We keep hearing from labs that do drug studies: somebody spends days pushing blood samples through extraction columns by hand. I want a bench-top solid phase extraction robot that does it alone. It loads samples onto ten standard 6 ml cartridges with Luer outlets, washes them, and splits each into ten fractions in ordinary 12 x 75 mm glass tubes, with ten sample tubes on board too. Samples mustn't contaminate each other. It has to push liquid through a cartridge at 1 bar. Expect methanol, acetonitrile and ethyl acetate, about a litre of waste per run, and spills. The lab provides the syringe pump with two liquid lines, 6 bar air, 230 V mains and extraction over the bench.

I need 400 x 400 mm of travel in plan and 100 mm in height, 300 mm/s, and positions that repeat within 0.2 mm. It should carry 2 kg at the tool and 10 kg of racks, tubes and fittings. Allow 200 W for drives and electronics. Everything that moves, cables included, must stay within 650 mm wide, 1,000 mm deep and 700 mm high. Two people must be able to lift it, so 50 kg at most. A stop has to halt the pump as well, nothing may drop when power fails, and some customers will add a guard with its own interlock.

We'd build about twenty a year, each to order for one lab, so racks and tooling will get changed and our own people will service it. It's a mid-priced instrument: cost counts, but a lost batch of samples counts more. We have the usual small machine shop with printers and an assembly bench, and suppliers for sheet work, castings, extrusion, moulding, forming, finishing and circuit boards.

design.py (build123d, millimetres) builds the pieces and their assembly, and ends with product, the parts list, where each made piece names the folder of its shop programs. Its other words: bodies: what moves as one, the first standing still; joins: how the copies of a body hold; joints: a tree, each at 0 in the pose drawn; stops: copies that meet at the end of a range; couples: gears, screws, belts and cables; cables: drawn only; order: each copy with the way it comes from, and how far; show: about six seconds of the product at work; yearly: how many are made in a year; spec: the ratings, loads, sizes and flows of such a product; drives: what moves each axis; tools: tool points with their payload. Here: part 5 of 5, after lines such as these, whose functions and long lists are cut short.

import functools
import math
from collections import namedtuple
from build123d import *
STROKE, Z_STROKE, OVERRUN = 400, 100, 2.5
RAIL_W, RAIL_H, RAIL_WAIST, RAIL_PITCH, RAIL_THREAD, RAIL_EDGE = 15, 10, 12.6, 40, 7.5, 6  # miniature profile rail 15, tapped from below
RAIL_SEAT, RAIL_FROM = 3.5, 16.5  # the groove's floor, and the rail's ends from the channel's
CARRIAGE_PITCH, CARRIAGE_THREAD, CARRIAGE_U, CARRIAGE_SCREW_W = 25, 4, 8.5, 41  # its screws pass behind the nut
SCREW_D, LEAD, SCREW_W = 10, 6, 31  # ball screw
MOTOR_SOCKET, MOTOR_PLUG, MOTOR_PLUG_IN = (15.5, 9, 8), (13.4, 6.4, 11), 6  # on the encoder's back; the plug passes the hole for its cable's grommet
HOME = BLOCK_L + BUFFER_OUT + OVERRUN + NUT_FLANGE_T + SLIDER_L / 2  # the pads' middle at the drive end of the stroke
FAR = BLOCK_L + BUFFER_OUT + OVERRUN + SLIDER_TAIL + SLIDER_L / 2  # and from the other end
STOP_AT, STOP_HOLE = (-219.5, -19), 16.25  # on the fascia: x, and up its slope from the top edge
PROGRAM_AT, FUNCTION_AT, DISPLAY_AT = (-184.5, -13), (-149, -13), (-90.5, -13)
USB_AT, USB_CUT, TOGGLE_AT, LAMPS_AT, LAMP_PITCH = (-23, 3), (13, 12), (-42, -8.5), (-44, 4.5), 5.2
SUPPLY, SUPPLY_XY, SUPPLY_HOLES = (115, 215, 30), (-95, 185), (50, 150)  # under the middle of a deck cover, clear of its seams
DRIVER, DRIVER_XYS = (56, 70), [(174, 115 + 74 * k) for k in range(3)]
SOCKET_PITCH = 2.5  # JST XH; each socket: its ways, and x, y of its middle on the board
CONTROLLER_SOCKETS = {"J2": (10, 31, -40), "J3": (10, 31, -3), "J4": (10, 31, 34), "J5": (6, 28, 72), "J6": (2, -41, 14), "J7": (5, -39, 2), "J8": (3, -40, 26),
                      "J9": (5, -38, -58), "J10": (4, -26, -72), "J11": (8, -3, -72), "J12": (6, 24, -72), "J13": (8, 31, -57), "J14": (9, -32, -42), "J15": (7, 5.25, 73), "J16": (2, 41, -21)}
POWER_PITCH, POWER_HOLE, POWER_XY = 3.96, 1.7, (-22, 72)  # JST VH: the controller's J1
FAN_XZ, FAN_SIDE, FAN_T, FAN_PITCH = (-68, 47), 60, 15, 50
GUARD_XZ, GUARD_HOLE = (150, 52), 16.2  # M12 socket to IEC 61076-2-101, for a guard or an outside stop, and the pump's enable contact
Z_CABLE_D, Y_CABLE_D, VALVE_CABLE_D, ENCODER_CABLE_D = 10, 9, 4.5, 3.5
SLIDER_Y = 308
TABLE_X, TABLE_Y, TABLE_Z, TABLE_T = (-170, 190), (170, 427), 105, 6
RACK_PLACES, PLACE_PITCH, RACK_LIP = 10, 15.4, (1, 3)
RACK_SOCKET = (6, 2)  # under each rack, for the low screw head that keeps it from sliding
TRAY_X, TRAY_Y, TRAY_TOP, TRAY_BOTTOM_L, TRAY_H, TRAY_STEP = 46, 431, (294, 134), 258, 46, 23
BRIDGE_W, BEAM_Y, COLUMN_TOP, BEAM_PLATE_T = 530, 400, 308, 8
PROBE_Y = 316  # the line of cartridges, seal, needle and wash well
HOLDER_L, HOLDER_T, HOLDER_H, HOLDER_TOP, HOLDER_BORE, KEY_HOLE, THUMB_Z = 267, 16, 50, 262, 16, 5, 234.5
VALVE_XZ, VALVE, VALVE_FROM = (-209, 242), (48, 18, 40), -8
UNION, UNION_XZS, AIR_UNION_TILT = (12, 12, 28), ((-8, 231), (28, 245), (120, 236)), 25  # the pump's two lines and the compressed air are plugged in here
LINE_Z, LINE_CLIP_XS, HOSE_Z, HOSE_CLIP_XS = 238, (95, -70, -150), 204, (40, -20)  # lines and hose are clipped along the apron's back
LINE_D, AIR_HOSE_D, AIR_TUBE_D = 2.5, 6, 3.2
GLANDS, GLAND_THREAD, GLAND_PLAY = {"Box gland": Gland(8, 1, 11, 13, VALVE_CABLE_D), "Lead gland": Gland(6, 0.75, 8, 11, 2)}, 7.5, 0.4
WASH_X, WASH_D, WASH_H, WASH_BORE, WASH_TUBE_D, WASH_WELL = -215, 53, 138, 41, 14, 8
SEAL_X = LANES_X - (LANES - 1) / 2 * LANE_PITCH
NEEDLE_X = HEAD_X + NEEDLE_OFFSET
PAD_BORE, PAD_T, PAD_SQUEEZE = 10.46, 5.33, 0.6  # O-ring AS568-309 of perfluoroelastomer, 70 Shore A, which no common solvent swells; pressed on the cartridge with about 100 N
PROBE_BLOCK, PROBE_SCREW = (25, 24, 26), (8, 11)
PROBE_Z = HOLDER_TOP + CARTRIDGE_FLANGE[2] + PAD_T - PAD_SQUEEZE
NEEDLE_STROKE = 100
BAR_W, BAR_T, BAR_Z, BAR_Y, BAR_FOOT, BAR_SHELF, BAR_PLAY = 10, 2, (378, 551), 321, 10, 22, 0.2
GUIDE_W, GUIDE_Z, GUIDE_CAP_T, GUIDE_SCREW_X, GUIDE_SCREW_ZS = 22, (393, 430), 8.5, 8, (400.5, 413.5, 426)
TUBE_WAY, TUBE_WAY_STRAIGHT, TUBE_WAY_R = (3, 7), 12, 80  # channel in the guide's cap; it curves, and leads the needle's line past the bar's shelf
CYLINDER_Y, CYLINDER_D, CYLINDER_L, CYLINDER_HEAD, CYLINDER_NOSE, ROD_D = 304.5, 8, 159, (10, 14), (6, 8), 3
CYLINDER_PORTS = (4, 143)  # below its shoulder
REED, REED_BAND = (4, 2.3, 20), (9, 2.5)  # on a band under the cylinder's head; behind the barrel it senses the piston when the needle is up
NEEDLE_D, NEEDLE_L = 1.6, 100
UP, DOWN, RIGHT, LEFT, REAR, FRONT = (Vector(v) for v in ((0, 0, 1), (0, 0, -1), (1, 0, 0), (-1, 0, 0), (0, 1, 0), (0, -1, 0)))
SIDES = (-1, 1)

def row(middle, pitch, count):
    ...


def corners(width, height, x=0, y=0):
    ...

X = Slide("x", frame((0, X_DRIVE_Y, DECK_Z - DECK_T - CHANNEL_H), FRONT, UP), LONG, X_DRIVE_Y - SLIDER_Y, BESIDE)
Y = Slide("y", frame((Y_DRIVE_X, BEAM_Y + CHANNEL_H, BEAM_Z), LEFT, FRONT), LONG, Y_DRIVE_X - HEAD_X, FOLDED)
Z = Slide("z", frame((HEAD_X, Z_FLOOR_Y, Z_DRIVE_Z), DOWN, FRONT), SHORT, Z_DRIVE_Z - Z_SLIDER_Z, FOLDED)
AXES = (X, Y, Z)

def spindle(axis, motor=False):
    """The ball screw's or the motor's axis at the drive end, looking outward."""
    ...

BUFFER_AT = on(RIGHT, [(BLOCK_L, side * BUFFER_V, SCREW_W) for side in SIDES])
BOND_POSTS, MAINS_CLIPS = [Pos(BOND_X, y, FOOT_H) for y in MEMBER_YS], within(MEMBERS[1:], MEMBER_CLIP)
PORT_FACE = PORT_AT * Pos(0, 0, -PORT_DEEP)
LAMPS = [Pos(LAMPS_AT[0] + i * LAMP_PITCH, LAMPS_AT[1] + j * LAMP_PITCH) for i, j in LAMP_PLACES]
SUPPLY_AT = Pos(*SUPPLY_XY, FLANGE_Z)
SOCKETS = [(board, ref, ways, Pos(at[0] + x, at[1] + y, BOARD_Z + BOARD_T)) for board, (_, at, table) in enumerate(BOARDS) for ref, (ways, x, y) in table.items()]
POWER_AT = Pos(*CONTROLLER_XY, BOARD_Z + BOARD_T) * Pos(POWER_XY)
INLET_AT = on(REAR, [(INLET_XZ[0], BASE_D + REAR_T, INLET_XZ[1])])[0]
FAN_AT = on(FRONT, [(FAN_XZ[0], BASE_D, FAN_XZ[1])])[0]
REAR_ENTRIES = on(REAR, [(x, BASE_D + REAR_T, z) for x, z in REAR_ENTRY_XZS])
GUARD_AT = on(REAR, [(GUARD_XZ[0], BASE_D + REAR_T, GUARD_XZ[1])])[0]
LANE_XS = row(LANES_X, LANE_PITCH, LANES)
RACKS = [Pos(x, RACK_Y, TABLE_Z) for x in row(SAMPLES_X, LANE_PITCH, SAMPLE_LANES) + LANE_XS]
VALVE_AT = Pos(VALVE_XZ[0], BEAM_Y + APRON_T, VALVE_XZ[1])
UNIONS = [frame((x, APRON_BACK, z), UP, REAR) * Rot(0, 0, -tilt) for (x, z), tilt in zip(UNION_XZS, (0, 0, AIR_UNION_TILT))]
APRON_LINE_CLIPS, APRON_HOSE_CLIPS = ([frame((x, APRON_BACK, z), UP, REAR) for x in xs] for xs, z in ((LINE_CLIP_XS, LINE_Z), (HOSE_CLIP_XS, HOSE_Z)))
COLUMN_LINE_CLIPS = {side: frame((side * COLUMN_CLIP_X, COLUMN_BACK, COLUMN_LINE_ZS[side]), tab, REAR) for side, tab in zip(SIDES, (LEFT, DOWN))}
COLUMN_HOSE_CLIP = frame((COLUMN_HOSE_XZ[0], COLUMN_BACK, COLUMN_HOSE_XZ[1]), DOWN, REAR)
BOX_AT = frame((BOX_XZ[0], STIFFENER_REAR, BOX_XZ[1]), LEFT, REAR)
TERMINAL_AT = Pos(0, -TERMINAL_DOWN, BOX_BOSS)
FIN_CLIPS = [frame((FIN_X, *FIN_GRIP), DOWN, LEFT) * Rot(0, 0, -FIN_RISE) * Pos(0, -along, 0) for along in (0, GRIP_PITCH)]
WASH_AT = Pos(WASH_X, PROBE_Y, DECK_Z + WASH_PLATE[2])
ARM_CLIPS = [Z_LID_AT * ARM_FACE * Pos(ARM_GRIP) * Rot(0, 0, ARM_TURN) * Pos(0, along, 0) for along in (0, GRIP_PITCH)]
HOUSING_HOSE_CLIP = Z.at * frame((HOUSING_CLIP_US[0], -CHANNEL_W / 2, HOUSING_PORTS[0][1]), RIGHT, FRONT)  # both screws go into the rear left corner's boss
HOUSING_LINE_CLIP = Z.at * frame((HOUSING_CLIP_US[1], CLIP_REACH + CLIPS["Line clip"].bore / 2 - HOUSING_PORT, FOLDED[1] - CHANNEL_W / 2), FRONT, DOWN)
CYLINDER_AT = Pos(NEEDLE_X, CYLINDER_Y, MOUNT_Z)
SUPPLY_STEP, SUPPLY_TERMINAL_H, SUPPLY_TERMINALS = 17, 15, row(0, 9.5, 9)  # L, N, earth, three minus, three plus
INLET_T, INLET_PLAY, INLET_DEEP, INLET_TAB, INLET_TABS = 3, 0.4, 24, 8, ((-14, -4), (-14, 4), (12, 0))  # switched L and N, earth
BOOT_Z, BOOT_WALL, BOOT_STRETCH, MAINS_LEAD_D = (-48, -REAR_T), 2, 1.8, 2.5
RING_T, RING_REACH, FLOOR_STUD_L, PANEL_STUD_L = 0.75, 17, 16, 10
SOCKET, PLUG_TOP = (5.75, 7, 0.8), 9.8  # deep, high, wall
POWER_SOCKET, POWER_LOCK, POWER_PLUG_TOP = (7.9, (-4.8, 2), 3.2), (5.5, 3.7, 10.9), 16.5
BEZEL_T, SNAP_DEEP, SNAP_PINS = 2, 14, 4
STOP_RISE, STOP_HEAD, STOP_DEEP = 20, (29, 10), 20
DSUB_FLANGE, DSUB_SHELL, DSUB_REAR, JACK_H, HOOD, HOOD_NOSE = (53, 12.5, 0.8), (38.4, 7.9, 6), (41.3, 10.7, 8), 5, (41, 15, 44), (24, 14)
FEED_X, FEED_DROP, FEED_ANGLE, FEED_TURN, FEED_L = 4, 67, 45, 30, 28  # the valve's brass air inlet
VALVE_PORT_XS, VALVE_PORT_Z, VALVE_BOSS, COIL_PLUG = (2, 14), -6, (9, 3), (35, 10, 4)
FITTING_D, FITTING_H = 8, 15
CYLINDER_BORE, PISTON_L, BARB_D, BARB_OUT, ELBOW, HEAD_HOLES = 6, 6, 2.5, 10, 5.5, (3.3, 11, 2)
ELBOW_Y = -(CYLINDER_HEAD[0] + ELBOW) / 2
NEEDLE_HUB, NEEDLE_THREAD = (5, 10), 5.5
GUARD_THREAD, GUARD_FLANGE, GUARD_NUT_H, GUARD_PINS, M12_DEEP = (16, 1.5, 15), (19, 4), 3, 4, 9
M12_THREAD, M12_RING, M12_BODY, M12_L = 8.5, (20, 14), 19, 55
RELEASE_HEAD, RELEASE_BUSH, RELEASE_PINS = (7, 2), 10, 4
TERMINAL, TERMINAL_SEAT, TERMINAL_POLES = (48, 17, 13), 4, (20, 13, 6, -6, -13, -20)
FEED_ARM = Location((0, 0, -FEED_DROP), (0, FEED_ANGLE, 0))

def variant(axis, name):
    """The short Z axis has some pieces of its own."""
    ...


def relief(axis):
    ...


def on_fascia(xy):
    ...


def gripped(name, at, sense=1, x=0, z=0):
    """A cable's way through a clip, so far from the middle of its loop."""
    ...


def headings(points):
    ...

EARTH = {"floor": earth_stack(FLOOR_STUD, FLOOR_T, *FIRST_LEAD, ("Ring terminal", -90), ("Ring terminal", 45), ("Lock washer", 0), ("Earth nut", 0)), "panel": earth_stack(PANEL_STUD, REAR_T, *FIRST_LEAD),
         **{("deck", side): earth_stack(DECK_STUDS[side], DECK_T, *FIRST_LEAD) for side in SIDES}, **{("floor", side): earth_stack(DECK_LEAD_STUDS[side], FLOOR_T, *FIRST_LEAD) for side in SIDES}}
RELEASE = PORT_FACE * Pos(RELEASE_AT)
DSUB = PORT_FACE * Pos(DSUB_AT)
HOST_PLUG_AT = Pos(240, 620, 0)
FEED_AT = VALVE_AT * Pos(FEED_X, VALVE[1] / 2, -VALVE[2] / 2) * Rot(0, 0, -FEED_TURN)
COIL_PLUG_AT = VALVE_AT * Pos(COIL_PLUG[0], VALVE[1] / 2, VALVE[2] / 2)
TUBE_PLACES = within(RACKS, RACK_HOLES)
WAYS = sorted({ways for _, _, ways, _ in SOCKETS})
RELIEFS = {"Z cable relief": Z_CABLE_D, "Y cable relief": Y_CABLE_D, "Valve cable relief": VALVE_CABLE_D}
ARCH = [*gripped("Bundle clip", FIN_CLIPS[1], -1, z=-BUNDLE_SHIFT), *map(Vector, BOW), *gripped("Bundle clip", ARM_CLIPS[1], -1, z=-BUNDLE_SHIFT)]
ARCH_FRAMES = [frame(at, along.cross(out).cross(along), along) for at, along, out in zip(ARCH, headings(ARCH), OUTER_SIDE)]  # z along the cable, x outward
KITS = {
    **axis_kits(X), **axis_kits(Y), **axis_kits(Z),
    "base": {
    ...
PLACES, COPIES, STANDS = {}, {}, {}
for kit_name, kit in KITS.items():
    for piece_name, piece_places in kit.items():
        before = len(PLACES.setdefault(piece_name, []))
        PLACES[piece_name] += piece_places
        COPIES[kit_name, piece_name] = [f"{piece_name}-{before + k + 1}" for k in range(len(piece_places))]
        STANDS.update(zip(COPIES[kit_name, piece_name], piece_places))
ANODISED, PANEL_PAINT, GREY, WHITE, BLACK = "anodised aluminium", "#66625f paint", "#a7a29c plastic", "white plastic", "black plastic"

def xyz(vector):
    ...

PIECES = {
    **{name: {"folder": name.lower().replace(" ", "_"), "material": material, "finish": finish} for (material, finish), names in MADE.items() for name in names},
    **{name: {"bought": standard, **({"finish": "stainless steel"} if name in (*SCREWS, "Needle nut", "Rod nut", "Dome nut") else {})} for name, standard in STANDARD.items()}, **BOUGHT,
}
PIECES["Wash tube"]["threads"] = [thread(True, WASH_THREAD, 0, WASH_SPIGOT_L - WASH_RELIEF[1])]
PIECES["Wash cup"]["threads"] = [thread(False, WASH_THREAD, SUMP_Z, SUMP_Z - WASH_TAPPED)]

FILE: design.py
# ================================================================ bodies, joins and joints
def of(axis, kit, name):
    return COPIES[f"{axis.name} {kit}", variant(axis, name)]


def every(*names):
    return [f"{name}-{k + 1}" for name in names for k in range(len(PLACES[name]))]


def whole(*kits):
    return [copy for (kit, _), copies in COPIES.items() if kit in kits for copy in copies]


def joined(copies, hosts, how):
    """Each host takes an equal share of the copies."""
    return [[copy, hosts[k * len(hosts) // len(copies)], how] for k, copy in enumerate(copies)]


def turned(at, way=UP):
    """A direction in a piece's own coordinates, as it lies in the product."""
    return xyz((at * Pos(way)).position - at.position)


def board_of(socket):
    return every("Controller board", "Driver board", "IO board")[socket[0]]


SOCKET_COPIES = {(board, ref): copy for n in WAYS for (board, ref, _, _), copy in zip([s for s in SOCKETS if s[2] == n], every(f"Socket {n}-way"))}
BODIES = {
    "frame": whole("base", "bonds", "base clips", "bridge", "bridge clips", "x axis", "y axis"), "table": whole("x slider", "table"),
    "head": whole("y slider", "head", "head clips", "z axis"), "tool": whole("z slider", "tool"), "needle": whole("needle"),
    **{f"{axis.name} {part}": whole(f"{axis.name} {part}") for axis in AXES for part in ("screw", "rotor")},
}
CARRIER, CARRIAGE = {"x": "frame", "y": "frame", "z": "head"}, {"x": "table", "y": "head", "z": "tool"}


def axis_joins(axis):
    fixed, moving, screw = (functools.partial(of, axis, kit) for kit in ("axis", "slider", "screw"))
    return [
        *joined(fixed("Buffer"), fixed("Bearing block"), "press"), *joined(moving("Dowel"), moving("Slider"), "press"), *joined(fixed("Motor plug"), fixed("Encoder"), "snap"),
        *joined(screw("Thrust inner ring") + screw("Bearing inner ring"), screw("Ball screw"), "press"),
    ]


REAR_RELIEFS = [COPIES["base", name][0] for name in RELIEFS]
COLUMN_PINS, BEAM_PINS = COPIES["bridge", "Dowel"][:2], COPIES["bridge", "Dowel"][2:]
JOINS = [
    *[join for axis in AXES for join in axis_joins(axis)],
    *[[of(axis, "axis", relief(axis))[0], of(axis, "axis", "Motor housing")[0], "snap"] for axis in (Y, Z)], *joined(REAR_RELIEFS, ["Rear panel-1"], "snap"),
    *joined(every("Board standoff", "Floor stud", "Bond post") + every("Panel stud")[3:], ["Floor-1"], "press"),
    *joined(every("Panel stud")[:3], every("Rear panel", "Left deck cover", "Right deck cover"), "press"),  # self-clinching: the sheet flows into their serrated heads
    *[[copy, board_of(socket), "solder"] for socket, copy in SOCKET_COPIES.items()], ["Power socket-1", "Controller board-1", "solder"], ["IO header-1", "IO board-1", "solder"],
    *joined(every("Program switch", "Function button", "Display"), ["Fascia-1"], "snap"), ["USB socket-1", "Port block-1", "snap"], *joined(every("Lamp", "Green lamp"), ["Port block-1"], "press"),
    *joined(COPIES["base", "Insert"], every("Left fascia cap", "Right fascia cap"), "press"), *joined(COPIES["bridge", "Insert"], ["Junction box-1"], "press"),  # knurled, and melted in
    *joined(COPIES["base", "Dowel"], every("Cross member")[::2], "press"), *joined(COPIES["table", "Dowel"], ["Saddle-1"], "press"), *joined(COPIES["head", "Dowel"], ["Head bracket-1"], "press"),
    *joined(COLUMN_PINS, every("Left column", "Right column"), "press"), *joined(BEAM_PINS, ["Beam plate-1"], "press"),
    *joined(every("Deck seal"), every("Left side", "Right side"), "glue"), *joined(every("Kerb"), every("Left deck cover", "Right deck cover"), "glue"),
    ["Inlet boot-1", "Mains inlet-1", "press"], ["Seal pad-1", "Probe block-1", "press"],
    *joined(every("Cartridge"), ["Holder back-1"], "clamp"), *joined(every("Cartridge"), ["Holder front-1"], "clamp"), ["Waste tray-1", "Tray nest-1", "rests"], *joined(every("Rack"), ["Table-1"], "rests"),
    *joined(every("Tube holder"), every("Rack"), "rests"), *joined(every("Glass tube"), every("Rack"), "rests"),
]


LIFTED = -33  # Z travels at this height, just under the top of its stroke


def travel(axis):
    """From buffer to buffer: the stroke and the overrun at each end."""
    return [round(end - axis.slider, 3) for end in (HOME - OVERRUN, axis.length - FAR + OVERRUN)]


def axis_stops(axis):
    buffers = of(axis, "axis", "Buffer")[::len(BUFFER_AT)]
    return [{"joint": axis.name, "at": end, "between": [copy, buffer]} for end, copy, buffer in zip(travel(axis), of(axis, "slider", "Ball nut") + of(axis, "slider", "Slider"), buffers)]


def axis_joints(axis):
    name, way = axis.name, turned(axis.at, RIGHT)
    slide = {"name": name, "type": "slide", "on": CARRIER[name], "moves": CARRIAGE[name], "at": xyz((axis.at * Pos(axis.slider + CARRIAGE_U, 0, RAIL_SEAT + RAIL_H / 2)).position), "axis": way, "range": travel(axis)}
    if axis is Y:
        slide["after"] = {"z": LIFTED}  # the pad is off its cartridge
    if axis is Z:
        slide["after"] = {"y": 50}  # clear of the cartridge holder
    shafts = {"screw": spindle(axis), "rotor": spindle(axis, motor=True)}
    return [slide, *[{"name": f"{name} {part}", "type": "hinge", "on": CARRIER[name], "moves": f"{name} {part}", "at": xyz(at.position), "axis": way} for part, at in shafts.items()]]


def axis_couples(axis):
    name = axis.name
    return [{"follows": f"{name} screw", "drive": name, "ratio": -360 / LEAD, "between": of(axis, "screw", "Ball screw") + of(axis, "slider", "Ball nut"), "unit": True},
            {"follows": f"{name} rotor", "drive": f"{name} screw", "between": of(axis, "rotor", "Motor pulley") + of(axis, "screw", "Pulley"), "belt": of(axis, "axis", "Belt")[0]}]


# On 24 V a motor keeps 0.115 N m at the full 3,000 rpm; at low speed its driver limits it to the 0.25 N m that the belt bears; the ball screw passes 90% on.
THRUST, PEAK_THRUST = (round(torque * 2 * math.pi * 0.9 / (LEAD / 1000)) for torque in (0.115, 0.25))
AIR_BAR = 6
NEEDLE_PULL, NEEDLE_PUSH = (round(AIR_BAR / 10 * math.pi / 4 * (CYLINDER_BORE ** 2 - rod_d ** 2), 1) for rod_d in (ROD_D, 0))


# ================================================================ order of assembly
def fit(copies, way=UP, travel=40):
    """Steps that bring the copies in from a direction of their own; those that come the same way share a step."""
    steps = {}
    for copy in [copies] if isinstance(copies, str) else copies:
        steps.setdefault(tuple(turned(STANDS[copy], way)), []).append(copy)
    return [{"put": group, "from": list(direction), "travel": travel} for direction, group in steps.items()]


def bring(copies, way, travel=40):
    return [{"put": [copies] if isinstance(copies, str) else copies, "from": xyz(way), "travel": travel}]


def aside(name, first, steps, way, travel=60):
    return [{"group": name, "steps": [{"put": [first] if isinstance(first, str) else first}, *steps]}, *bring(f"@{name}", way, travel)]


def axis_steps(axis):
    """An axis, built up on its channel; the cover strip comes once the channel is screwed down."""
    fixed, moving, screw, rotor = (functools.partial(of, axis, kit) for kit in ("axis", "slider", "screw", "rotor"))
    along, out, long_way = Vector(turned(axis.at, RIGHT)), Vector(turned(axis.at)), axis.length + 40
    motor = fixed("Motor") + fixed("Encoder") + rotor("Rotor") + rotor("Encoder disc") + (fixed("Brake") + rotor("Brake disc") if axis is Z else [])
    steps = [
        *bring(fixed("Rail") + moving("Carriage"), out, 60), *fit(fixed("Rail screw")), *fit(fixed("Carriage stop")),
        *aside(f"{axis.name} slider", moving("Slider"), fit(moving("Dowel")), out), *fit(moving("Carriage screw")), *bring(screw("Ball screw") + moving("Ball nut"), -along, long_way),
    ]
    for k, (block, way) in enumerate(zip(fixed("Bearing block"), (-along, along))):
        steps += aside(block, block, fit(fixed("Buffer")[2 * k:2 * k + 2]), way)
    steps += fit(fixed("Block screw"))
    first, second = map(list, zip(fixed("Thrust outer ring"), screw("Thrust inner ring")))
    steps += [*bring(first, -along), *bring(second, -along), *bring(fixed("Bearing outer ring") + screw("Bearing inner ring"), along)]
    for nut, way in zip(screw("Lock nut"), (-along, along)):  # these nuts and the pulleys' screws go in with threadlocker
        steps += bring(nut, way)
    steps += [
        {"put": moving("Nut screw"), "path": [xyz(-along * 14), xyz(out * 40)]},  # tightened through the block, with the slider run up to it
        *bring(fixed("Shim"), -along), *bring(fixed("Motor plate"), -along), *fit(fixed("Plate screw")), *bring(motor, along), *fit(fixed("Motor screw")[::3]),
        *fit(screw("Pulley") + rotor("Motor pulley")), *fit(screw("Pulley screw") + rotor("Pulley screw")),
        {"put": fixed("Belt"), "in_place": "wound"}, *fit(fixed("Motor screw")[1:3]),  # round the screw's pulley, then on to the open end of the motor's; the motor is drawn back and screwed tight
    ]
    if axis is not X:
        steps += [
            *bring(fixed("Motor housing"), along, 110), *fit(fixed("Housing screw")), *fit(fixed("Motor plug")), *fit(fixed(relief(axis))), *bring(fixed("Housing lid"), along), *fit(fixed("Lid screw")),
            *bring(fixed("Belt cover"), -along), *fit(fixed("Belt cover screw")), *bring(fixed("End cover"), along), *fit(fixed("End cover screw")),
        ]
    return steps


def axis_mounted(axis):
    out = Vector(turned(axis.at))
    return [*fit(of(axis, "axis", "Channel washer"), UP, 60), *fit(of(axis, "axis", "Channel screw"), UP, 60), *bring(of(axis, "axis", "Cover strip"), out), *(fit(of(axis, "axis", "Strip screw")) if axis is not X else [])]


def board_steps(board):
    sockets = [copy for socket, copy in SOCKET_COPIES.items() if board_of(socket) == board]
    steps = [step for socket in sockets for step in bring([socket, socket.replace("Socket", "Plug")], UP)]
    return aside(board, board, steps + {"IO board-1": fit("IO header-1"), "Controller board-1": fit(every("Power socket", "Power plug"))}.get(board, []), UP)


def rack_steps(k):
    """A rack is filled, slid in between its pegs, and let down on its pin."""
    rack, (holders, tubes) = every("Rack")[k], (every(name)[RACK_PLACES * k:RACK_PLACES * (k + 1)] for name in ("Tube holder", "Glass tube"))
    return [{"group": rack, "steps": [{"put": [rack]}, *fit(holders[::2]), *fit(holders[1::2]), *fit(tubes, UP, 80)]}, {"put": [f"@{rack}"], "path": [[0, 0, RACK_SOCKET[1]], [0, -200, 0]]}]


def earth_steps(stack):
    return [step for name, at in EARTH[stack] for step in fit(every(name)[PLACES[name].index(at)])]


def clip_steps(kit):
    """Each clip is closed round its cable or tubes, and screwed down."""
    return [step for name in KITS[kit] for step in fit(COPIES[kit, name], UP, 20)]


def gland_steps(name):
    return [*fit(every(name), UP, 20), *fit(every(f"{name} nut"), DOWN, 6)]


# The needle's nuts, the cradle's set screws and the saddle's screws shake, and go in with threadlocker.
ORDER = [
    {"put": every("Left side", "Right side")}, *bring(every("Cross member"), FRONT, 480), *fit(every("Member screw")), *fit(COPIES["base", "Dowel"]),
    *aside("x axis", of(X, "axis", "Channel"), axis_steps(X), UP, 80), *axis_mounted(X), *fit(of(X, "axis", "Motor plug"), UP, 20), *fit(every("Cover post")), *fit(every("Post screw")),
    *aside("floor", "Floor-1", [
        *fit(every("Board standoff", "Floor stud", "Bond post") + every("Panel stud")[3:], DOWN), *earth_steps("floor"), *[step for side in SIDES for step in earth_steps(("floor", side))],
        *fit(every("Power supply", "Terminal cover")), *fit(every("Supply screw")),
        *[step for board in every("Controller board", "Driver board", "IO board") for step in board_steps(board)], *fit(every("Board screw")),
    ], DOWN),
    *fit(COPIES["bonds", "Lock washer"]), *fit(every("Floor screw", "Bond screw")), *clip_steps("base clips"), *fit(every("Foot")), *fit(every("Foot screw")),
    *aside("rear panel", "Rear panel-1", [
        *fit("Panel stud-1", DOWN), *earth_steps("panel"), *fit("Mains inlet-1"), *fit(every("Inlet screw")), *fit(every("Inlet nut")), *fit("Inlet boot-1", DOWN),
        *fit(every("Fan", "Fan rotor")), *fit(every("Fan screw")), *fit(every("Fan nut")), *fit(REAR_RELIEFS), *fit("Guard socket-1"), *fit("Guard socket nut-1", DOWN),
    ], REAR),
    *fit(every("Rear screw")),
    *aside("fascia", "Fascia-1", [
        *fit(every("Stop button", "Stop head")), *fit("Stop nut-1", DOWN), *fit(every("Program switch", "Display")), *fit(every("Function button", "Function key")),
    ], FRONT),
    *fit(every("Fascia screw")),
    *[step for k, cap in enumerate(every("Left fascia cap", "Right fascia cap")) for step in aside(cap, cap, fit(COPIES["base", "Insert"][2 * k:2 * k + 2]), FRONT)], *fit(every("Fascia cap screw")),
    *aside("front panel", "Front panel-1", [
        *aside("port block", "Port block-1", [
            *fit("Mode switch-1", DOWN), *fit("Mode switch nut-1"), *fit("Release button-1"), *fit("Release button nut-1", DOWN),
            *fit(every("Lamp", "Green lamp", "USB socket", "Serial socket")), *fit(every("Jack screw")),
        ], REAR, 25), *fit(every("Port screw")),
    ], FRONT),
    *fit(every("Front screw")), *fit(every("Deck seal")),
    *[step for side, cover, stud in zip(SIDES, every("Left deck cover", "Right deck cover"), every("Panel stud")[1:])  # a cover stands on edge beside its opening while its earth lead is screwed on
      for step in aside(cover, cover, [*fit(stud, DOWN), *earth_steps(("deck", side))], UP)],
    *fit(every("Deck screw")), *fit(every("Kerb")),  # then butyl sealant goes into the deck's front and middle seams, and into those round the cover posts
    *aside("saddle", "Saddle-1", fit(COPIES["table", "Dowel"]), UP), *fit(COPIES["table", "Pad screw"]), *fit("X cover-1"), *fit(every("X cover screw")),
    *fit("Table-1"), *fit(every("Table screw")), *fit(every("Peg", "Tray nest")), *fit(every("Peg screw", "Nest screw", "Rack pin")),
    *[step for k, column in enumerate(("Left column-1", "Right column-1")) for step in aside(f"upright {k + 1}", f"Riser-{k + 1}", [
        *fit(f"Foot angle-{k + 1}", RIGHT), *fit(every("Upright screw")[2 * k:2 * k + 2]), *fit(f"Side plate-{k + 1}", RIGHT), *fit(column), *fit(every("Riser screw")[4 * k:4 * k + 4]), *fit(COLUMN_PINS[k]),
    ], UP)],
    *fit(every("Angle screw", "Side plate screw")), *aside("beam plate", "Beam plate-1", fit(BEAM_PINS), UP), *fit(every("Column screw")),
    *aside("y axis", of(Y, "axis", "Channel"), axis_steps(Y), UP), *fit(every("Beam screw")), *bring("Beam stiffener-1", REAR), *axis_mounted(Y),
    *aside("head bracket", "Head bracket-1", fit(COPIES["head", "Dowel"]), FRONT), *fit(COPIES["head", "Pad screw"]), *aside("z axis", of(Z, "axis", "Channel"), axis_steps(Z), FRONT, 130), *axis_mounted(Z),

    *aside("crossbar", "Crossbar-1", [
        *aside("apron", "Apron-1", fit(every("Line union", "Air union")), REAR), *bring(every("Standoff"), FRONT), *fit(every("Standoff screw")),
        *aside("valve", every("Valve", "Coil plug"), fit("Air feed-1", DOWN), REAR), *fit("Valve screw-1"), *fit("Holder back-1"), *fit(every("Holder screw")),
    ], FRONT, 120),
    *fit(every("Crossbar screw")), *fit("Holder front-1"), *fit("Thumb screw-2"),
    {"put": ["Waste tray-1"], "path": [[0, 0, 12], [0, 160, 0]]}, *[step for k in range(len(RACKS)) for step in rack_steps(k)],
    *[step for pair in zip(every("Cartridge"), every("Sorbent bed")) for step in fit(list(pair), UP, 90)], *fit(every("Thumb screw")[::2]),
    *aside("tool plate", "Tool plate-1", [*fit("Cradle-1"), *fit(every("Cradle screw"))], FRONT), *fit(every("Tool screw", "Flush tool screw")),
    {"group": "probe", "steps": [{"put": ["Probe block-1"]}, *fit("Seal pad-1", DOWN), *fit("Seal fitting-1")]}, {"put": ["@probe"], "path": [[0, 0, 5], [0, -60, 0]]},
    *fit(every("Probe block screw")), *fit("Bar guide-1"),
    *aside("needle bar", "Needle bar-1", [{"put": ["Needle-1"], "path": [[0, 0, NEEDLE_L + 5], [0, -20, 0]]}, *fit("Needle nut-1", DOWN, NEEDLE_L + 5)], FRONT), *fit("Guide cap-1"),
    {"group": "cylinder", "steps": [{"put": ["Cylinder mount-1"]}, *fit(every("Cylinder", "Piston rod", "Needle switch"), DOWN, 130), *fit("Cylinder nut-1", UP, 130), *fit("Rod nut-1")]},
    {"put": ["@cylinder"], "path": [[0, 0, -8], [0, -60, 0]]}, *fit(every("Guide screw", "Cradle set screw", "Dome nut")),
    *aside("wash station", "Wash cup-1", [*fit("Wash tube-1", UP, 130), *fit("Drain barb-1"), *fit("Wash plate-1", DOWN), *fit(every("Wash cup screw"))], UP), *fit(every("Wash plate screw")),
    *aside("junction box", "Junction box-1", [*fit(COPIES["bridge", "Insert"]), *gland_steps("Box gland"), *gland_steps("Lead gland")], REAR), *bring("Cable bracket-1", REAR),
    *fit(every("Box screw", "Bracket screw")), *fit("Terminal strip-1"), *fit("Terminal screw-1"), *fit("Box lid-1"), *fit(every("Box lid screw")), *clip_steps("bridge clips"), *clip_steps("head clips"),
    {"put": every("Cable tie"), "in_place": "tied"}, *fit("Serial plug-1", UP, 60), *fit(every("Plug screw")), *fit(every("Host plug", "Guard plug")),
]

# ================================================================ cables and tubes
# Mains, 110 to 240 V, 2 A: inlet with fuse and two-pole switch -> a sheathed cable, clipped to the cross members -> supply. A boot covers the inlet's tabs, and a cover the supply's terminals.
# Earth: inlet -> its own nut on the floor's stud -> supply and rear panel. From the floor: a lead to each deck cover, long enough to stand the cover on edge; a screw with a serrated washer
# into each cross member and each side. Serrated washers under the channels' screws carry it on to the axes.
# 24 V, 8.8 A: supply -> controller J1 (10 A a pin). Every branch that leaves the controller has a fuse of its own, and it makes 5 V, 1 A for its logic, the panel and the I/O board.
# Stop chain, two loops: controller J15, the only plug of seven ways -> rear M12 socket -> a guard's or an outside stop's two closed contacts -> the stop button's two closed contacts (J9) -> K1 with K3, and K2 with K4.
# 24 V drive rail, 6 A: through the force-guided relays K1 and K2 in series. The controller reads both loops, the relays' back contacts and the rail, and charges the drivers
# through 100 ohm before the last contact closes. -> 3 A fuses -> J2, J3, J4 -> drivers' J1, with step, direction and I2C. A clamp diode on each driver takes what its motor gives back on braking.
# K3 and K4 in series close the pump's enable contact (24 V, 1 A; J15 -> the M12 socket) and the return of the I/O board's output couplers (J5): a stop halts the pump and drops all 16 outputs.
# 24 V logic rail, 0.3 A, not cut by a stop: J2, J3, J4 -> each driver's 5 V converter, so that processors and encoders keep the position.
# X, Y, Z motors, 2.5 A peak a phase: drivers 1, 2, 3, J2. Their encoders, RS-422 with index, on screened twisted pairs: J3. Each motor has one plug; the Y and Z leads run in one sheath each, through the rear panel.
# Homing: an axis runs to its buffers at a fifth of its current, backs off, and takes the first index pulse as zero.
# Z brake, 24 V 0.3 A from the drive rail, so that it closes on a stop: controller J6, in the Z sheath. While the release button (J16) is held, the uncut 24 V opens it, and the tool is lifted by hand.
# Needle valve, 24 V 1 W from the drive rail, with a spring that on a stop turns the air to the cylinder's lower end and sends the needle up, and the needle's reed switch, without which X and Y don't move: J7, by way of the junction box.
# Fan, 24 V 2 W: J8. USB: J10. Serial port: J11. Display and function button: J12. Lamps and mode switch: J13. Program switch: J14. 16 inputs and 16 outputs: J5 -> I/O board.
def cable(d, finish, *way):
    """A cable through these points; a body's name puts the points after it on that body."""
    body, stations = "frame", []
    for item in way:
        if isinstance(item, str):
            body = item
        else:
            stations.append((body, item.position if isinstance(item, Location) else Vector(item)))
    ways = headings([point for _, point in stations])
    return {"d": d, "finish": finish, "through": [[body, xyz(point), xyz(way)] for (body, point), way in zip(stations, ways)]}


def leave(at, *out):
    return [at * Pos(0, 0, distance) for distance in out]


def plug(board, ref, x=0):
    """Up out of a board's plug."""
    return leave(STANDS[SOCKET_COPIES[board, ref]] * Pos(x, 0, 0), PLUG_TOP, PLUG_TOP + 7)


def bow(first, last):
    """From one plug over to another."""
    start, end = first[-1].position, last[-1].position
    return [*first, *[start + (end - start) * part + UP * 17 for part in (0.22, 0.78)], *last[::-1]]


def leads(d, finish, ref, pins, *way):
    """Cores side by side, each to its own pin of a plug on the controller; the last is the return."""
    points, middle = [item.position if isinstance(item, Location) else Vector(item) for item in way], (CONTROLLER_SOCKETS[ref][0] + 1) / 2
    return [cable(d, BLACK if pin == pins[-1] else finish, *[point + Vector(1, 0, 1) * aside for point in points], *plug(0, ref, (pin - middle) * SOCKET_PITCH)[::-1])
            for pin, aside in zip(pins, row(0, 0.7 * d, len(pins)))]


def terminal(number):
    """To the rear, under the cover."""
    return [SUPPLY_AT * Pos(SUPPLY_TERMINALS[number], (SUPPLY[1] - SUPPLY_STEP) / 2 + out, SUPPLY_TERMINAL_H + 1.5) for out in (0, 6, 12)]


def power_pin(side):
    return leave(POWER_AT * Pos(side * POWER_PITCH / 2, 0), POWER_PLUG_TOP, POWER_PLUG_TOP + 7)


def inlet_tab(number):
    return leave(INLET_AT * Pos(INLET_TABS[number]), -INLET_DEEP - INLET_TAB, BOOT_Z[0], BOOT_Z[0] - 8)


def earth_ring(number):
    return [PLACES["Ring terminal"][number] * Pos(RING_REACH + out, 0, 2 + out / 4) for out in (0, 10)]


def union(number, side):
    """Out of a union's end: the one toward the pump, or the one toward the robot."""
    return [UNIONS[number] * Pos(0, side * (UNION[2] / 2 + out), UNION[1] / 2) for out in (0, 5)]


def arch(x=0, y=0, bulge=0):
    """Along the Z cable's bow, so far beside the cable; its first half is counted to the frame."""
    way, half = [at * Pos(x + bulge * (k == 3), y, 0) for k, at in enumerate(ARCH_FRAMES)], len(ARCH) // 2
    return [*way[:half], "head", *way[half:]]


def past_grips(x, y, bulge=0):
    """A tube passes outside the two clips that grip the cable alone."""
    first, last = (at * Pos(-1.3 * y, along, Z_CABLE_D + x) for at, along in ((FIN_CLIPS[0], 0), (ARM_CLIPS[0], 8)))
    return [first, *arch(x, y, bulge), last]


def valve_port(number):
    return [VALVE_AT * Pos(VALVE_PORT_XS[number], VALVE[1] + VALVE_BOSS[1] + out, VALVE_PORT_Z) for out in (0, 6)]


def through_gland(copy):
    """From outside into the junction box, where the sheath stands out of the gland."""
    high = GLANDS[copy[:-2]].high
    return leave(STANDS[copy], high + 3, high, -GLAND_THREAD - SHEATH_IN)


def feed_line(k):
    """A line's two lengths: from the pump on the bench to its union, and on to the left column. In the clips the second line lies above the first."""
    rise, joint = SIDES[k] * LINE_D / 2, UNIONS[k].position
    run = lambda *points: [Vector(point) + UP * rise for point in points]
    first, *others = (gripped("Line clip", at, -1, rise) for at in APRON_LINE_CLIPS)
    hanging = [(x + 3 * k, y, z) for x, y, z in ((272, 650, LINE_D / 2), (271, 530, LINE_D / 2), (268, 482, 30), (261, 470, 130), (259, 466, 250))]
    supply = [*hanging, *run((252, 458, 282), (240, 454, 290)), *gripped("Line clip", COLUMN_LINE_CLIPS[1], 1, -rise), *run((208, 452, 286), (180, 430, 266), (145, 413, 262), (124, 410, 251), (108, 409, 240)), *first,
              *run((joint.X + 45, 411, LINE_Z)), *union(k, 1)[::-1]]
    onward = [*union(k, -1), *run((joint.X - 45, 411, LINE_Z)), *others[0], *others[1], *run((-161, 411, 237), (-174, 432, 228), (-203, 451, 222)), (rise - 224, 454, 235 + rise), *gripped("Line clip", COLUMN_LINE_CLIPS[-1], 1, -rise)]
    return supply, onward


def through(entry):
    return leave(entry, -20, -4, 2, 10)


def motor_plug(axis, x, *out):
    """Straight out of the back of a motor's plug."""
    return leave(STANDS[of(axis, "axis", "Motor plug")[0]] * Pos(x, 0, MOTOR_PLUG[2] - MOTOR_PLUG_IN), *out)


def motor_tails(axis, *ds):
    """Inside a housing, from the sheath's end to the plug."""
    end = leave(STANDS[of(axis, "axis", relief(axis))[0]], -SHEATH_IN)
    return [cable(d, RUBBER, CARRIER[axis.name], *end, *motor_plug(axis, x, 4, 0)) for d, x in zip(ds, (0, -4, 4))]


def pole(x, side):
    return [BOX_AT * TERMINAL_AT * Pos(x, side * (TERMINAL[1] / 2 + out), TERMINAL[2] / 2) for out in (6, 0)]


def panel_leads(xy, pins, lane, x):
    return leads(1.2, FLAT_GREY, "J12", pins, *leave(on_fascia(xy), -SNAP_DEEP - SNAP_PINS, -SNAP_DEEP - SNAP_PINS - 10), (xy[0] + 20, lane, 30), (-35, lane, 25), (40, lane, 25), (85 + x, 28, 42), (112 + x, 92, 45))


RUBBER, FLAT_GREY, AIR_TUBE, LINE = "black rubber", "grey plastic", "#e6e0cf plastic", "#b9b4aa plastic"
Y_ENTRY, Z_ENTRY, SHEATH_IN = STANDS["Y cable relief-1"], STANDS["Z cable relief-1"], 4
Y_FORK, Z_FORK, MAINS_ENDS = (182, 246, 56), (130, 310, 46), ((-138, 462, 39), (-132, 328, 35))
COIL_ENTRY, VALVE_ENTRY, REED_ENTRY = map(through_gland, every(*GLANDS))
CORES = "blue plastic", "brown plastic", BLACK, "red plastic"  # reed switch, two; coil, two
SUPPLY_LINES, ONWARD_LINES = zip(feed_line(0), feed_line(1))
LINE_WAY = (20, 496), (12, 470), (9.5, 449), (4, GUIDE_Z[1]), (0.9, 417), (0, GUIDE_Z[0] + TUBE_WAY_STRAIGHT), (0, GUIDE_Z[0])  # right of the needle bar's shelf all the way down its stroke
CABLES = [
    *[cable(MAINS_LEAD_D, colour, *inlet_tab(k), MAINS_ENDS[0]) for k, colour in enumerate(("brown plastic", "blue plastic"))],
    cable(6, FLAT_GREY, MAINS_ENDS[0], *[point for at in MAINS_CLIPS[::-1] for point in gripped("Hose clip", at)], MAINS_ENDS[1]),
    *[cable(MAINS_LEAD_D, colour, MAINS_ENDS[1], (-132 + 4 * k, 312, 32), *terminal(k)[::-1]) for k, colour in enumerate(("brown plastic", "blue plastic"))],
    cable(MAINS_LEAD_D, "green plastic", *inlet_tab(2), (-120, 472, 36), (-134, 470, 25), (-150, 485, 20), *earth_ring(0)[::-1]),
    cable(MAINS_LEAD_D, "green plastic", *earth_ring(2), (-168, 519, 23), (-172, 529, 23), *earth_ring(3)[::-1]),
    cable(MAINS_LEAD_D, "green plastic", *earth_ring(1), (-186, 448, 36), (-152, 398, 44), (-118, 352, 42), (-114, 318, 33), *terminal(2)[::-1]),
    *[cable(MAINS_LEAD_D, "green plastic", *earth_ring(6 + k), *[(side * x, y, z) for x, y, z in ((220, 303, 28), (230, 250, 44), (227, 155, 60), (195, 112, 68), (157, 128, 72))], *earth_ring(4 + k)[::-1])
      for k, side in enumerate(SIDES)],
    cable(3, BLACK, *terminal(5), (-76, 307, 25), (-45, 308, 19), (26, 308, 19), (50, 300, 27), (61, 280, 49), (64, 262, 54), *power_pin(-1)[::-1]),
    cable(3, "red plastic", *terminal(7), (-57, 305, 27), (-36, 305, 24), (26, 303, 24), (50, 294, 31), (65, 278, 50), (68, 262, 54), *power_pin(1)[::-1]),
    *[cable(4, FLAT_GREY, *bow(plug(0, f"J{k + 2}"), plug(k + 1, "J1"))) for k in range(len(DRIVER_XYS))],
    cable(4, FLAT_GREY, *plug(0, "J5"), (116, 270, 56), (117, 335, 60), (119, 438, 54), *plug(4, "J1")[::-1]),
    cable(4, RUBBER, *plug(1, "J2"), (154, 166, 60), (141, 300, 66), (122, 425, 64), *motor_plug(X, 2.5, 22, 10, 0)),
    cable(ENCODER_CABLE_D, RUBBER, *plug(1, "J3"), (174, 168, 64), (134, 300, 70), (112, 420, 64), *motor_plug(X, -2.5, 22, 10, 0)),
    cable(4, RUBBER, *plug(2, "J2"), (170, 229, 51), Y_FORK), cable(ENCODER_CABLE_D, RUBBER, *plug(2, "J3"), (184, 229, 51), Y_FORK),
    cable(Y_CABLE_D, RUBBER, Y_FORK, (200, 310, 60), (220, 430, 52), *through(REAR_ENTRIES[1]), (238, 578, 53), (268, 580, 78), (278, 572, 135), (274, 566, 200), (254, 566, 268), (214, 566, 318), (188, 546, 341),
          *leave(Y_ENTRY, 14, 2, -SHEATH_IN)),
    *motor_tails(Y, 4, ENCODER_CABLE_D),
    cable(4, RUBBER, *plug(3, "J2"), (152, 301, 50), Z_FORK), cable(ENCODER_CABLE_D, RUBBER, *plug(3, "J3"), (168, 304, 54), Z_FORK),
    cable(2.5, RUBBER, *plug(0, "J6"), (54, 212, 58), (128, 262, 62), (148, 286, 58), (145, 304, 52), Z_FORK),
    cable(Z_CABLE_D, RUBBER, Z_FORK, (80, 317, 26), (35, 318, 22.5), (-40, 318, 22.5), (-95, 321, 48), (-150, 328, 62), (-208, 370, 60), (-224, 450, 53), *through(REAR_ENTRIES[0]),
          (-227, 577, 64), (-233, 586, 96), (-244, 560, 135), (-246, 505, 225), (-233, 482, 280), (-225, 481, 312), (-222, 489, 330), *gripped("Cable clip", FIN_CLIPS[0], -1), *arch(),
          *gripped("Cable clip", ARM_CLIPS[0], -1), *leave(Z_ENTRY, 14, 2, -SHEATH_IN)),
    *motor_tails(Z, 4, ENCODER_CABLE_D, 2.5),
    cable(VALVE_CABLE_D, FLAT_GREY, *plug(0, "J7"), (44, 200, 52), (40, 240, 56), (44, 368, 46), (28, 394, 24), (-35, 396, 23), (-90, 400, 42), (-190, 440, 58), (-205, 484, 63), *through(REAR_ENTRIES[2]),
          (-211, 566, 80), (-230, 548, 135), (-236, 476, 200), (-227, 462, 236), (-215, 455, 254), (-198, 438, 266), (-180, 429, 281), (-166, 432, 295), (-160, 444, 299), *VALVE_ENTRY),
    cable(VALVE_CABLE_D, RUBBER, *leave(COIL_PLUG_AT, COIL_PLUG[2], COIL_PLUG[2] + 2), (-171, 419, 279), (-170, 433, 289), (-175, 447, 297), *COIL_ENTRY),
    *[cable(1.6, colour, VALVE_ENTRY[-1], BOX_AT * Pos(x / 2, -28, 17), *pole(x, -1)) for x, colour in zip(TERMINAL_POLES, CORES)],
    *[cable(1.6, colour, COIL_ENTRY[-1], *[BOX_AT * Pos(at) for at in ((16, -32, 20), (8 + x / 2, -21, 26), (x, 2, 27), (x, 11, 23))], *pole(x, 1)) for x, colour in zip(TERMINAL_POLES[2:], CORES[2:])],
    *[cable(1.2, colour, REED_ENTRY[-1], BOX_AT * Pos(x / 2 + 7, 20, 15), *pole(x, 1)) for x, colour in zip(TERMINAL_POLES[:2], CORES)],
    cable(2, FLAT_GREY, *REED_ENTRY[::-1], (-214, 490, 361), (-221, 504, 355), (-224, 513, 353), *arch(2.7, 5.4), (-77, 485, 435), (-90, 462, 458), (-96, 452, 476), *gripped("Hose clip", HOUSING_HOSE_CLIP, 1, 0, 1.9),
          (-108, 412, 489), (-119, 387, 501), "tool", (-129, 352, 492), (-131, 327, 467), (-117, 310, 436),
          *[CYLINDER_AT * Pos(-REED[0] / 2 - out, CYLINDER_D / 2 + REED[1] / 2, -CYLINDER_HEAD[1] - 1) for out in (18, 10, 0)]),
    cable(5, FLAT_GREY, *leave(GUARD_AT, -GUARD_THREAD[2] - GUARD_PINS, -45), (148, 420, 46), (104, 350, 44), (93, 285, 50), (92, 262, 48), *plug(0, "J15")[::-1]),
    cable(6, RUBBER, *leave(STANDS["Guard plug-1"], M12_L, M12_L + 10), (GUARD_XZ[0], 630, 34), (GUARD_XZ[0], 660, 6), (GUARD_XZ[0], 700, 3)),
    *leads(1.6, "red plastic", "J8", (1, 3), *leave(FAN_AT * Pos(16, -28, 0), FAN_T, FAN_T + 12), (-66, 490, 34), (-58, 402, 42), (-35, 386, 20), (26, 386, 20), (36, 370, 46), (38, 222, 50)),
    *[cable(1.6, "yellow plastic", *leave(on_fascia(STOP_AT) * Pos(xy), -STOP_DEEP - 6, -STOP_DEEP - 14), (-195, 25 - k, 30 + k), *[(run, 25, 19 + 1.7 * k) for run in (-150, -30, 26)], (44 + 2 * k, 28, 40), (45 + 2 * k, 60, 48), (45 + 2.5 * k, 112, 47),
            *plug(0, "J9", x * SOCKET_PITCH)[::-1]) for k, (xy, x) in enumerate(zip(corners(6, 7), (-2, -1, 1, 2)))],
    cable(3.5, FLAT_GREY, *leave(on_fascia(PROGRAM_AT), -SNAP_DEEP - SNAP_PINS, -SNAP_DEEP - SNAP_PINS - 8), (-160, 20, 36), (-35, 20, 25), (36, 20, 25), (58, 26, 40), (59, 60, 50), (57, 120, 52), *plug(0, "J14")[::-1]),
    *panel_leads(FUNCTION_AT, (5, 6), 15, 4), *panel_leads(DISPLAY_AT, (3, 4, 1, 2), 11, -4),
    *[lead for k, lamp in enumerate(LAMPS) for lead in leads(1, FLAT_GREY, "J13", (k + 1, 6), *leave(PORT_FACE * lamp, -8, -20), (122 + 3 * k, 50, 52), (111 + 3 * k, 110, 52))],
    *leads(1.2, FLAT_GREY, "J13", (7, 8), *leave(PORT_FACE * Pos(TOGGLE_AT), -18, -27), (138, 28, 44), (128, 108, 52)),
    *leads(1.2, FLAT_GREY, "J16", (1, 2), *leave(RELEASE, -RELEASE_BUSH - RELEASE_PINS, -26), (160, 36, 50), (138, 96, 60), (131, 142, 60)),
    cable(3.5, RUBBER, *leave(PORT_FACE * Pos(USB_AT), -SNAP_DEEP - SNAP_PINS, -34), (120, 56, 42), (82, 86, 52), (66, 102, 49), *plug(0, "J10")[::-1]),
    cable(4, FLAT_GREY, *leave(DSUB, -DSUB_REAR[2], -26), (180, 42, 40), (112, 82, 54), (90, 101, 51), *plug(0, "J11")[::-1]),
    cable(6, RUBBER, *leave(DSUB, HOOD[2] + 4), (210, -67, 28), (224, -73, 20), (246, -75, 10), (270, -71, 4), (287, -54, 3), (287, -11, 3), (275, 35, 3), (263, 130, 3), (264, 480, 3), (262, 550, 3), (243, 588, 6),
          *[HOST_PLUG_AT * Pos(0, y, HOOD[1] / 2) for y in (-15, 0)]),
    # air
    cable(AIR_HOSE_D, FLAT_GREY, (284, 650, 3), (284, 560, 3), (278, 500, 40), (274, 478, 110), (283, 468, 165), (274, 458, 212), (262, 455, 240), *gripped("Hose clip", COLUMN_HOSE_CLIP, 1),
          (221, 453, 253), (199, 440, 261), (166, 418, 255), *union(2, 1)[::-1]),
    cable(AIR_HOSE_D, "#8d8779 plastic", *union(2, -1), (68, 410, 211), *[point for at in APRON_HOSE_CLIPS for point in gripped("Hose clip", at, -1)],
          (-42, 409, 200), (-60, 409, 190), (-74, 403, 185), (-90, 396, 188), (-108, 394, 194), (-135, 394, 197), (-158, 394, 195), (-174, 396, 188), *leave(FEED_AT * FEED_ARM, FEED_L + 6, FEED_L)),  # it dips under the apron only where no lane runs
    cable(AIR_TUBE_D, AIR_TUBE, *valve_port(0), (-208, 456, 236), (-218, 471, 242), (-233, 470, 262), (-238, 470, 287), (-235, 478, 313), (-233, 488, 334), *past_grips(6.2, 1.65, 11), (-78, 468, 451), (-90, 454, 475),
          *gripped("Hose clip", HOUSING_HOSE_CLIP, 1, -1.4), (-105, 412, 492), (-116, 385, 504), "tool", (-128, 350, 494), (-130, 325, 469), (-120, 305, 442), (-108, 298, 431),
          *[CYLINDER_AT * Pos(-x, ELBOW_Y, -CYLINDER_PORTS[0]) for x in (BARB_OUT + 8, BARB_OUT - 4)]),
    cable(AIR_TUBE_D, AIR_TUBE, *valve_port(1), (-201, 458, 235), (-216, 475, 240), (-232, 474, 261), (-239, 474, 286), (-235, 482, 312), (-233, 491, 331), *past_grips(6.2, -1.65), (-76, 467, 448), (-90, 453, 472),
          *gripped("Hose clip", HOUSING_HOSE_CLIP, 1, 1.4), (-105, 410, 487), (-117, 372, 499), "tool", (-126, 337, 484), (-125, 310, 460), (-105, 290, 434), (-79, 280, 400), (-59, 282, 361), (-49, 288, 323), (-51, 294, 301),
          *[CYLINDER_AT * Pos(x, -CYLINDER_D / 2 - 2, -CYLINDER_PORTS[1]) for x in (BARB_OUT + 4, BARB_OUT - 4)]),
    # liquid
    *[cable(LINE_D, LINE, *way) for way in SUPPLY_LINES],
    cable(LINE_D, LINE, *ONWARD_LINES[0], (-230, 458, 278), (-231, 473, 309), (-230, 486, 336), *past_grips(4.7, 4.1), (-74, 466, 438), (-75, 451, 450), *gripped("Line clip", HOUSING_LINE_CLIP, 1, LINE_D / 2),
          (-73, 447, 480), (-66, 448, 489), (-52, 449, 493), (-30, 445, 493), (-2, 422, 493), (20, 400, 489), (28, 370, 472),
          "tool", (11, 340, 429), (-28, 320, 372), (-46, 316, 331), *leave(STANDS["Seal fitting-1"], FITTING_H + 6, FITTING_H)),
    cable(LINE_D, LINE, *ONWARD_LINES[1], (-227, 458, 276), (-233, 470, 295), (-233, 487, 311), (-230, 497, 329), *past_grips(4.7, -4.1), (-66, 466, 438), (-71, 451, 450), *gripped("Line clip", HOUSING_LINE_CLIP, 1, -LINE_D / 2),
          (-70, 448, 479), (-63, 451, 487), (-51, 452, 491), (-30, 451, 492), (0, 436, 490), (29, 410, 494),
          (55, 385, 506), (39, 360, 524), "tool", (7, 340, 529), (-28, 325, 519), *[(NEEDLE_X + x, PROBE_Y, z) for x, z in LINE_WAY],
          "needle", (NEEDLE_X, PROBE_Y, BAR_Z[0] + BAR_T + NEEDLE_HUB[1])),
    cable(6, LINE, *leave(STANDS["Drain barb-1"], 4, 18, 28), (-203, 400, 118), (-194, 460, 92), (-194, 540, 90), (-194, 585, 45), (-194, 650, 3)),
]

product = {
    "name": "Solid phase extraction gantry robot",
    "yearly": 20,
    "pieces": PIECES,
    "bodies": BODIES,
    "joins": JOINS,
    "joints": [
        *[joint for axis in AXES for joint in axis_joints(axis)],
        {"name": "needle", "type": "slide", "on": "tool", "moves": "needle", "at": xyz(CYLINDER_AT.position), "axis": xyz(DOWN), "range": [0, NEEDLE_STROKE]},
    ],
    "stops": [
        *[stop for axis in AXES for stop in axis_stops(axis)],
        *[{"joint": "needle", "at": end, "between": ["Piston rod-1", "Cylinder-1"]} for end in (0, NEEDLE_STROKE)],
    ],
    "couples": [couple for axis in AXES for couple in axis_couples(axis)],
    "drives": [
        *[{"joint": axis.name, "by": of(axis, "axis", "Motor") + of(axis, "rotor", "Rotor"), "rated": THRUST, "peak": PEAK_THRUST, "speed": 300, "brake": axis is Z} for axis in AXES],
        {"joint": "needle", "by": ["Cylinder-1", "Piston rod-1"], "rated": NEEDLE_PULL, "peak": NEEDLE_PUSH, "speed": 200, "brake": False},
    ],
    "tools": [{"on": "Seal pad-1", "at": [SEAL_X, PROBE_Y, PROBE_Z - PAD_T], "payload_kg": 2}, {"on": "Table-1", "at": [0, SLIDER_Y, TABLE_Z], "payload_kg": 10}],
    "cables": CABLES,
    "order": ORDER,
    "show": [
        {"move": {"z": LIFTED}, "seconds": 0.2},
        {"move": {"y": round(NEEDLE_X - RACKS[1].position.X, 1), "x": round(TUBE_PLACES[7].position.Y - PROBE_Y, 1)}, "seconds": 0.3},
        {"move": {"z": 60, "needle": NEEDLE_STROKE}, "seconds": 0.5},  # the needle takes a sample
        {"move": {"z": LIFTED, "needle": 0}, "seconds": 0.5},
        {"move": {"y": round(NEEDLE_X - LANE_XS[5], 1), "x": TRAY_Y - PROBE_Y}, "seconds": 0.75},
        {"move": {"needle": NEEDLE_STROKE}, "seconds": 0.5},  # and loads it on the sixth cartridge, over the waste tray
        {"move": {"needle": 0}, "seconds": 0.5},
        {"move": {"y": round(SEAL_X - LANE_XS[5], 1)}, "seconds": 0.2},
        {"move": {"z": 0}, "seconds": 0.2},  # the pad seals on the cartridge, and the pump washes it
        {"move": {"x": round(TUBE_PLACES[0].position.Y - PROBE_Y, 1)}, "seconds": 0.8},  # the first fraction's tube comes under it
        {"move": {"z": LIFTED}, "seconds": 0.2},
        {"move": {"y": round(NEEDLE_X - WASH_X, 1), "x": 0}, "seconds": 1},
        {"move": {"z": 0, "needle": NEEDLE_STROKE}, "seconds": 0.5},  # the needle is rinsed
        {"move": {"z": LIFTED, "needle": 0}, "seconds": 0.5},
    ],
    "spec": {
        "size": [BRIDGE_W, None, None], "grams": 41000, "volts": 230, "watts": 200,
        "loads": [{"on": "Table-1", "newtons": 100}],
        "flows": [
            {"of": "water", "bar": 1, "in": [SEAL_X, PROBE_Y, PROBE_Z + PROBE_BLOCK[2] + FITTING_H - 1], "out": [SEAL_X, PROBE_Y, HOLDER_TOP - 5], "bore": 1.5},
            {"of": "water", "bar": 0, "in": xyz((WASH_AT * Pos(WASH_TUBE_D, 0, WASH_H - 5)).position), "out": xyz((STANDS["Drain barb-1"] * Pos(0, 0, 14)).position), "bore": 2},
        ],
    },
}
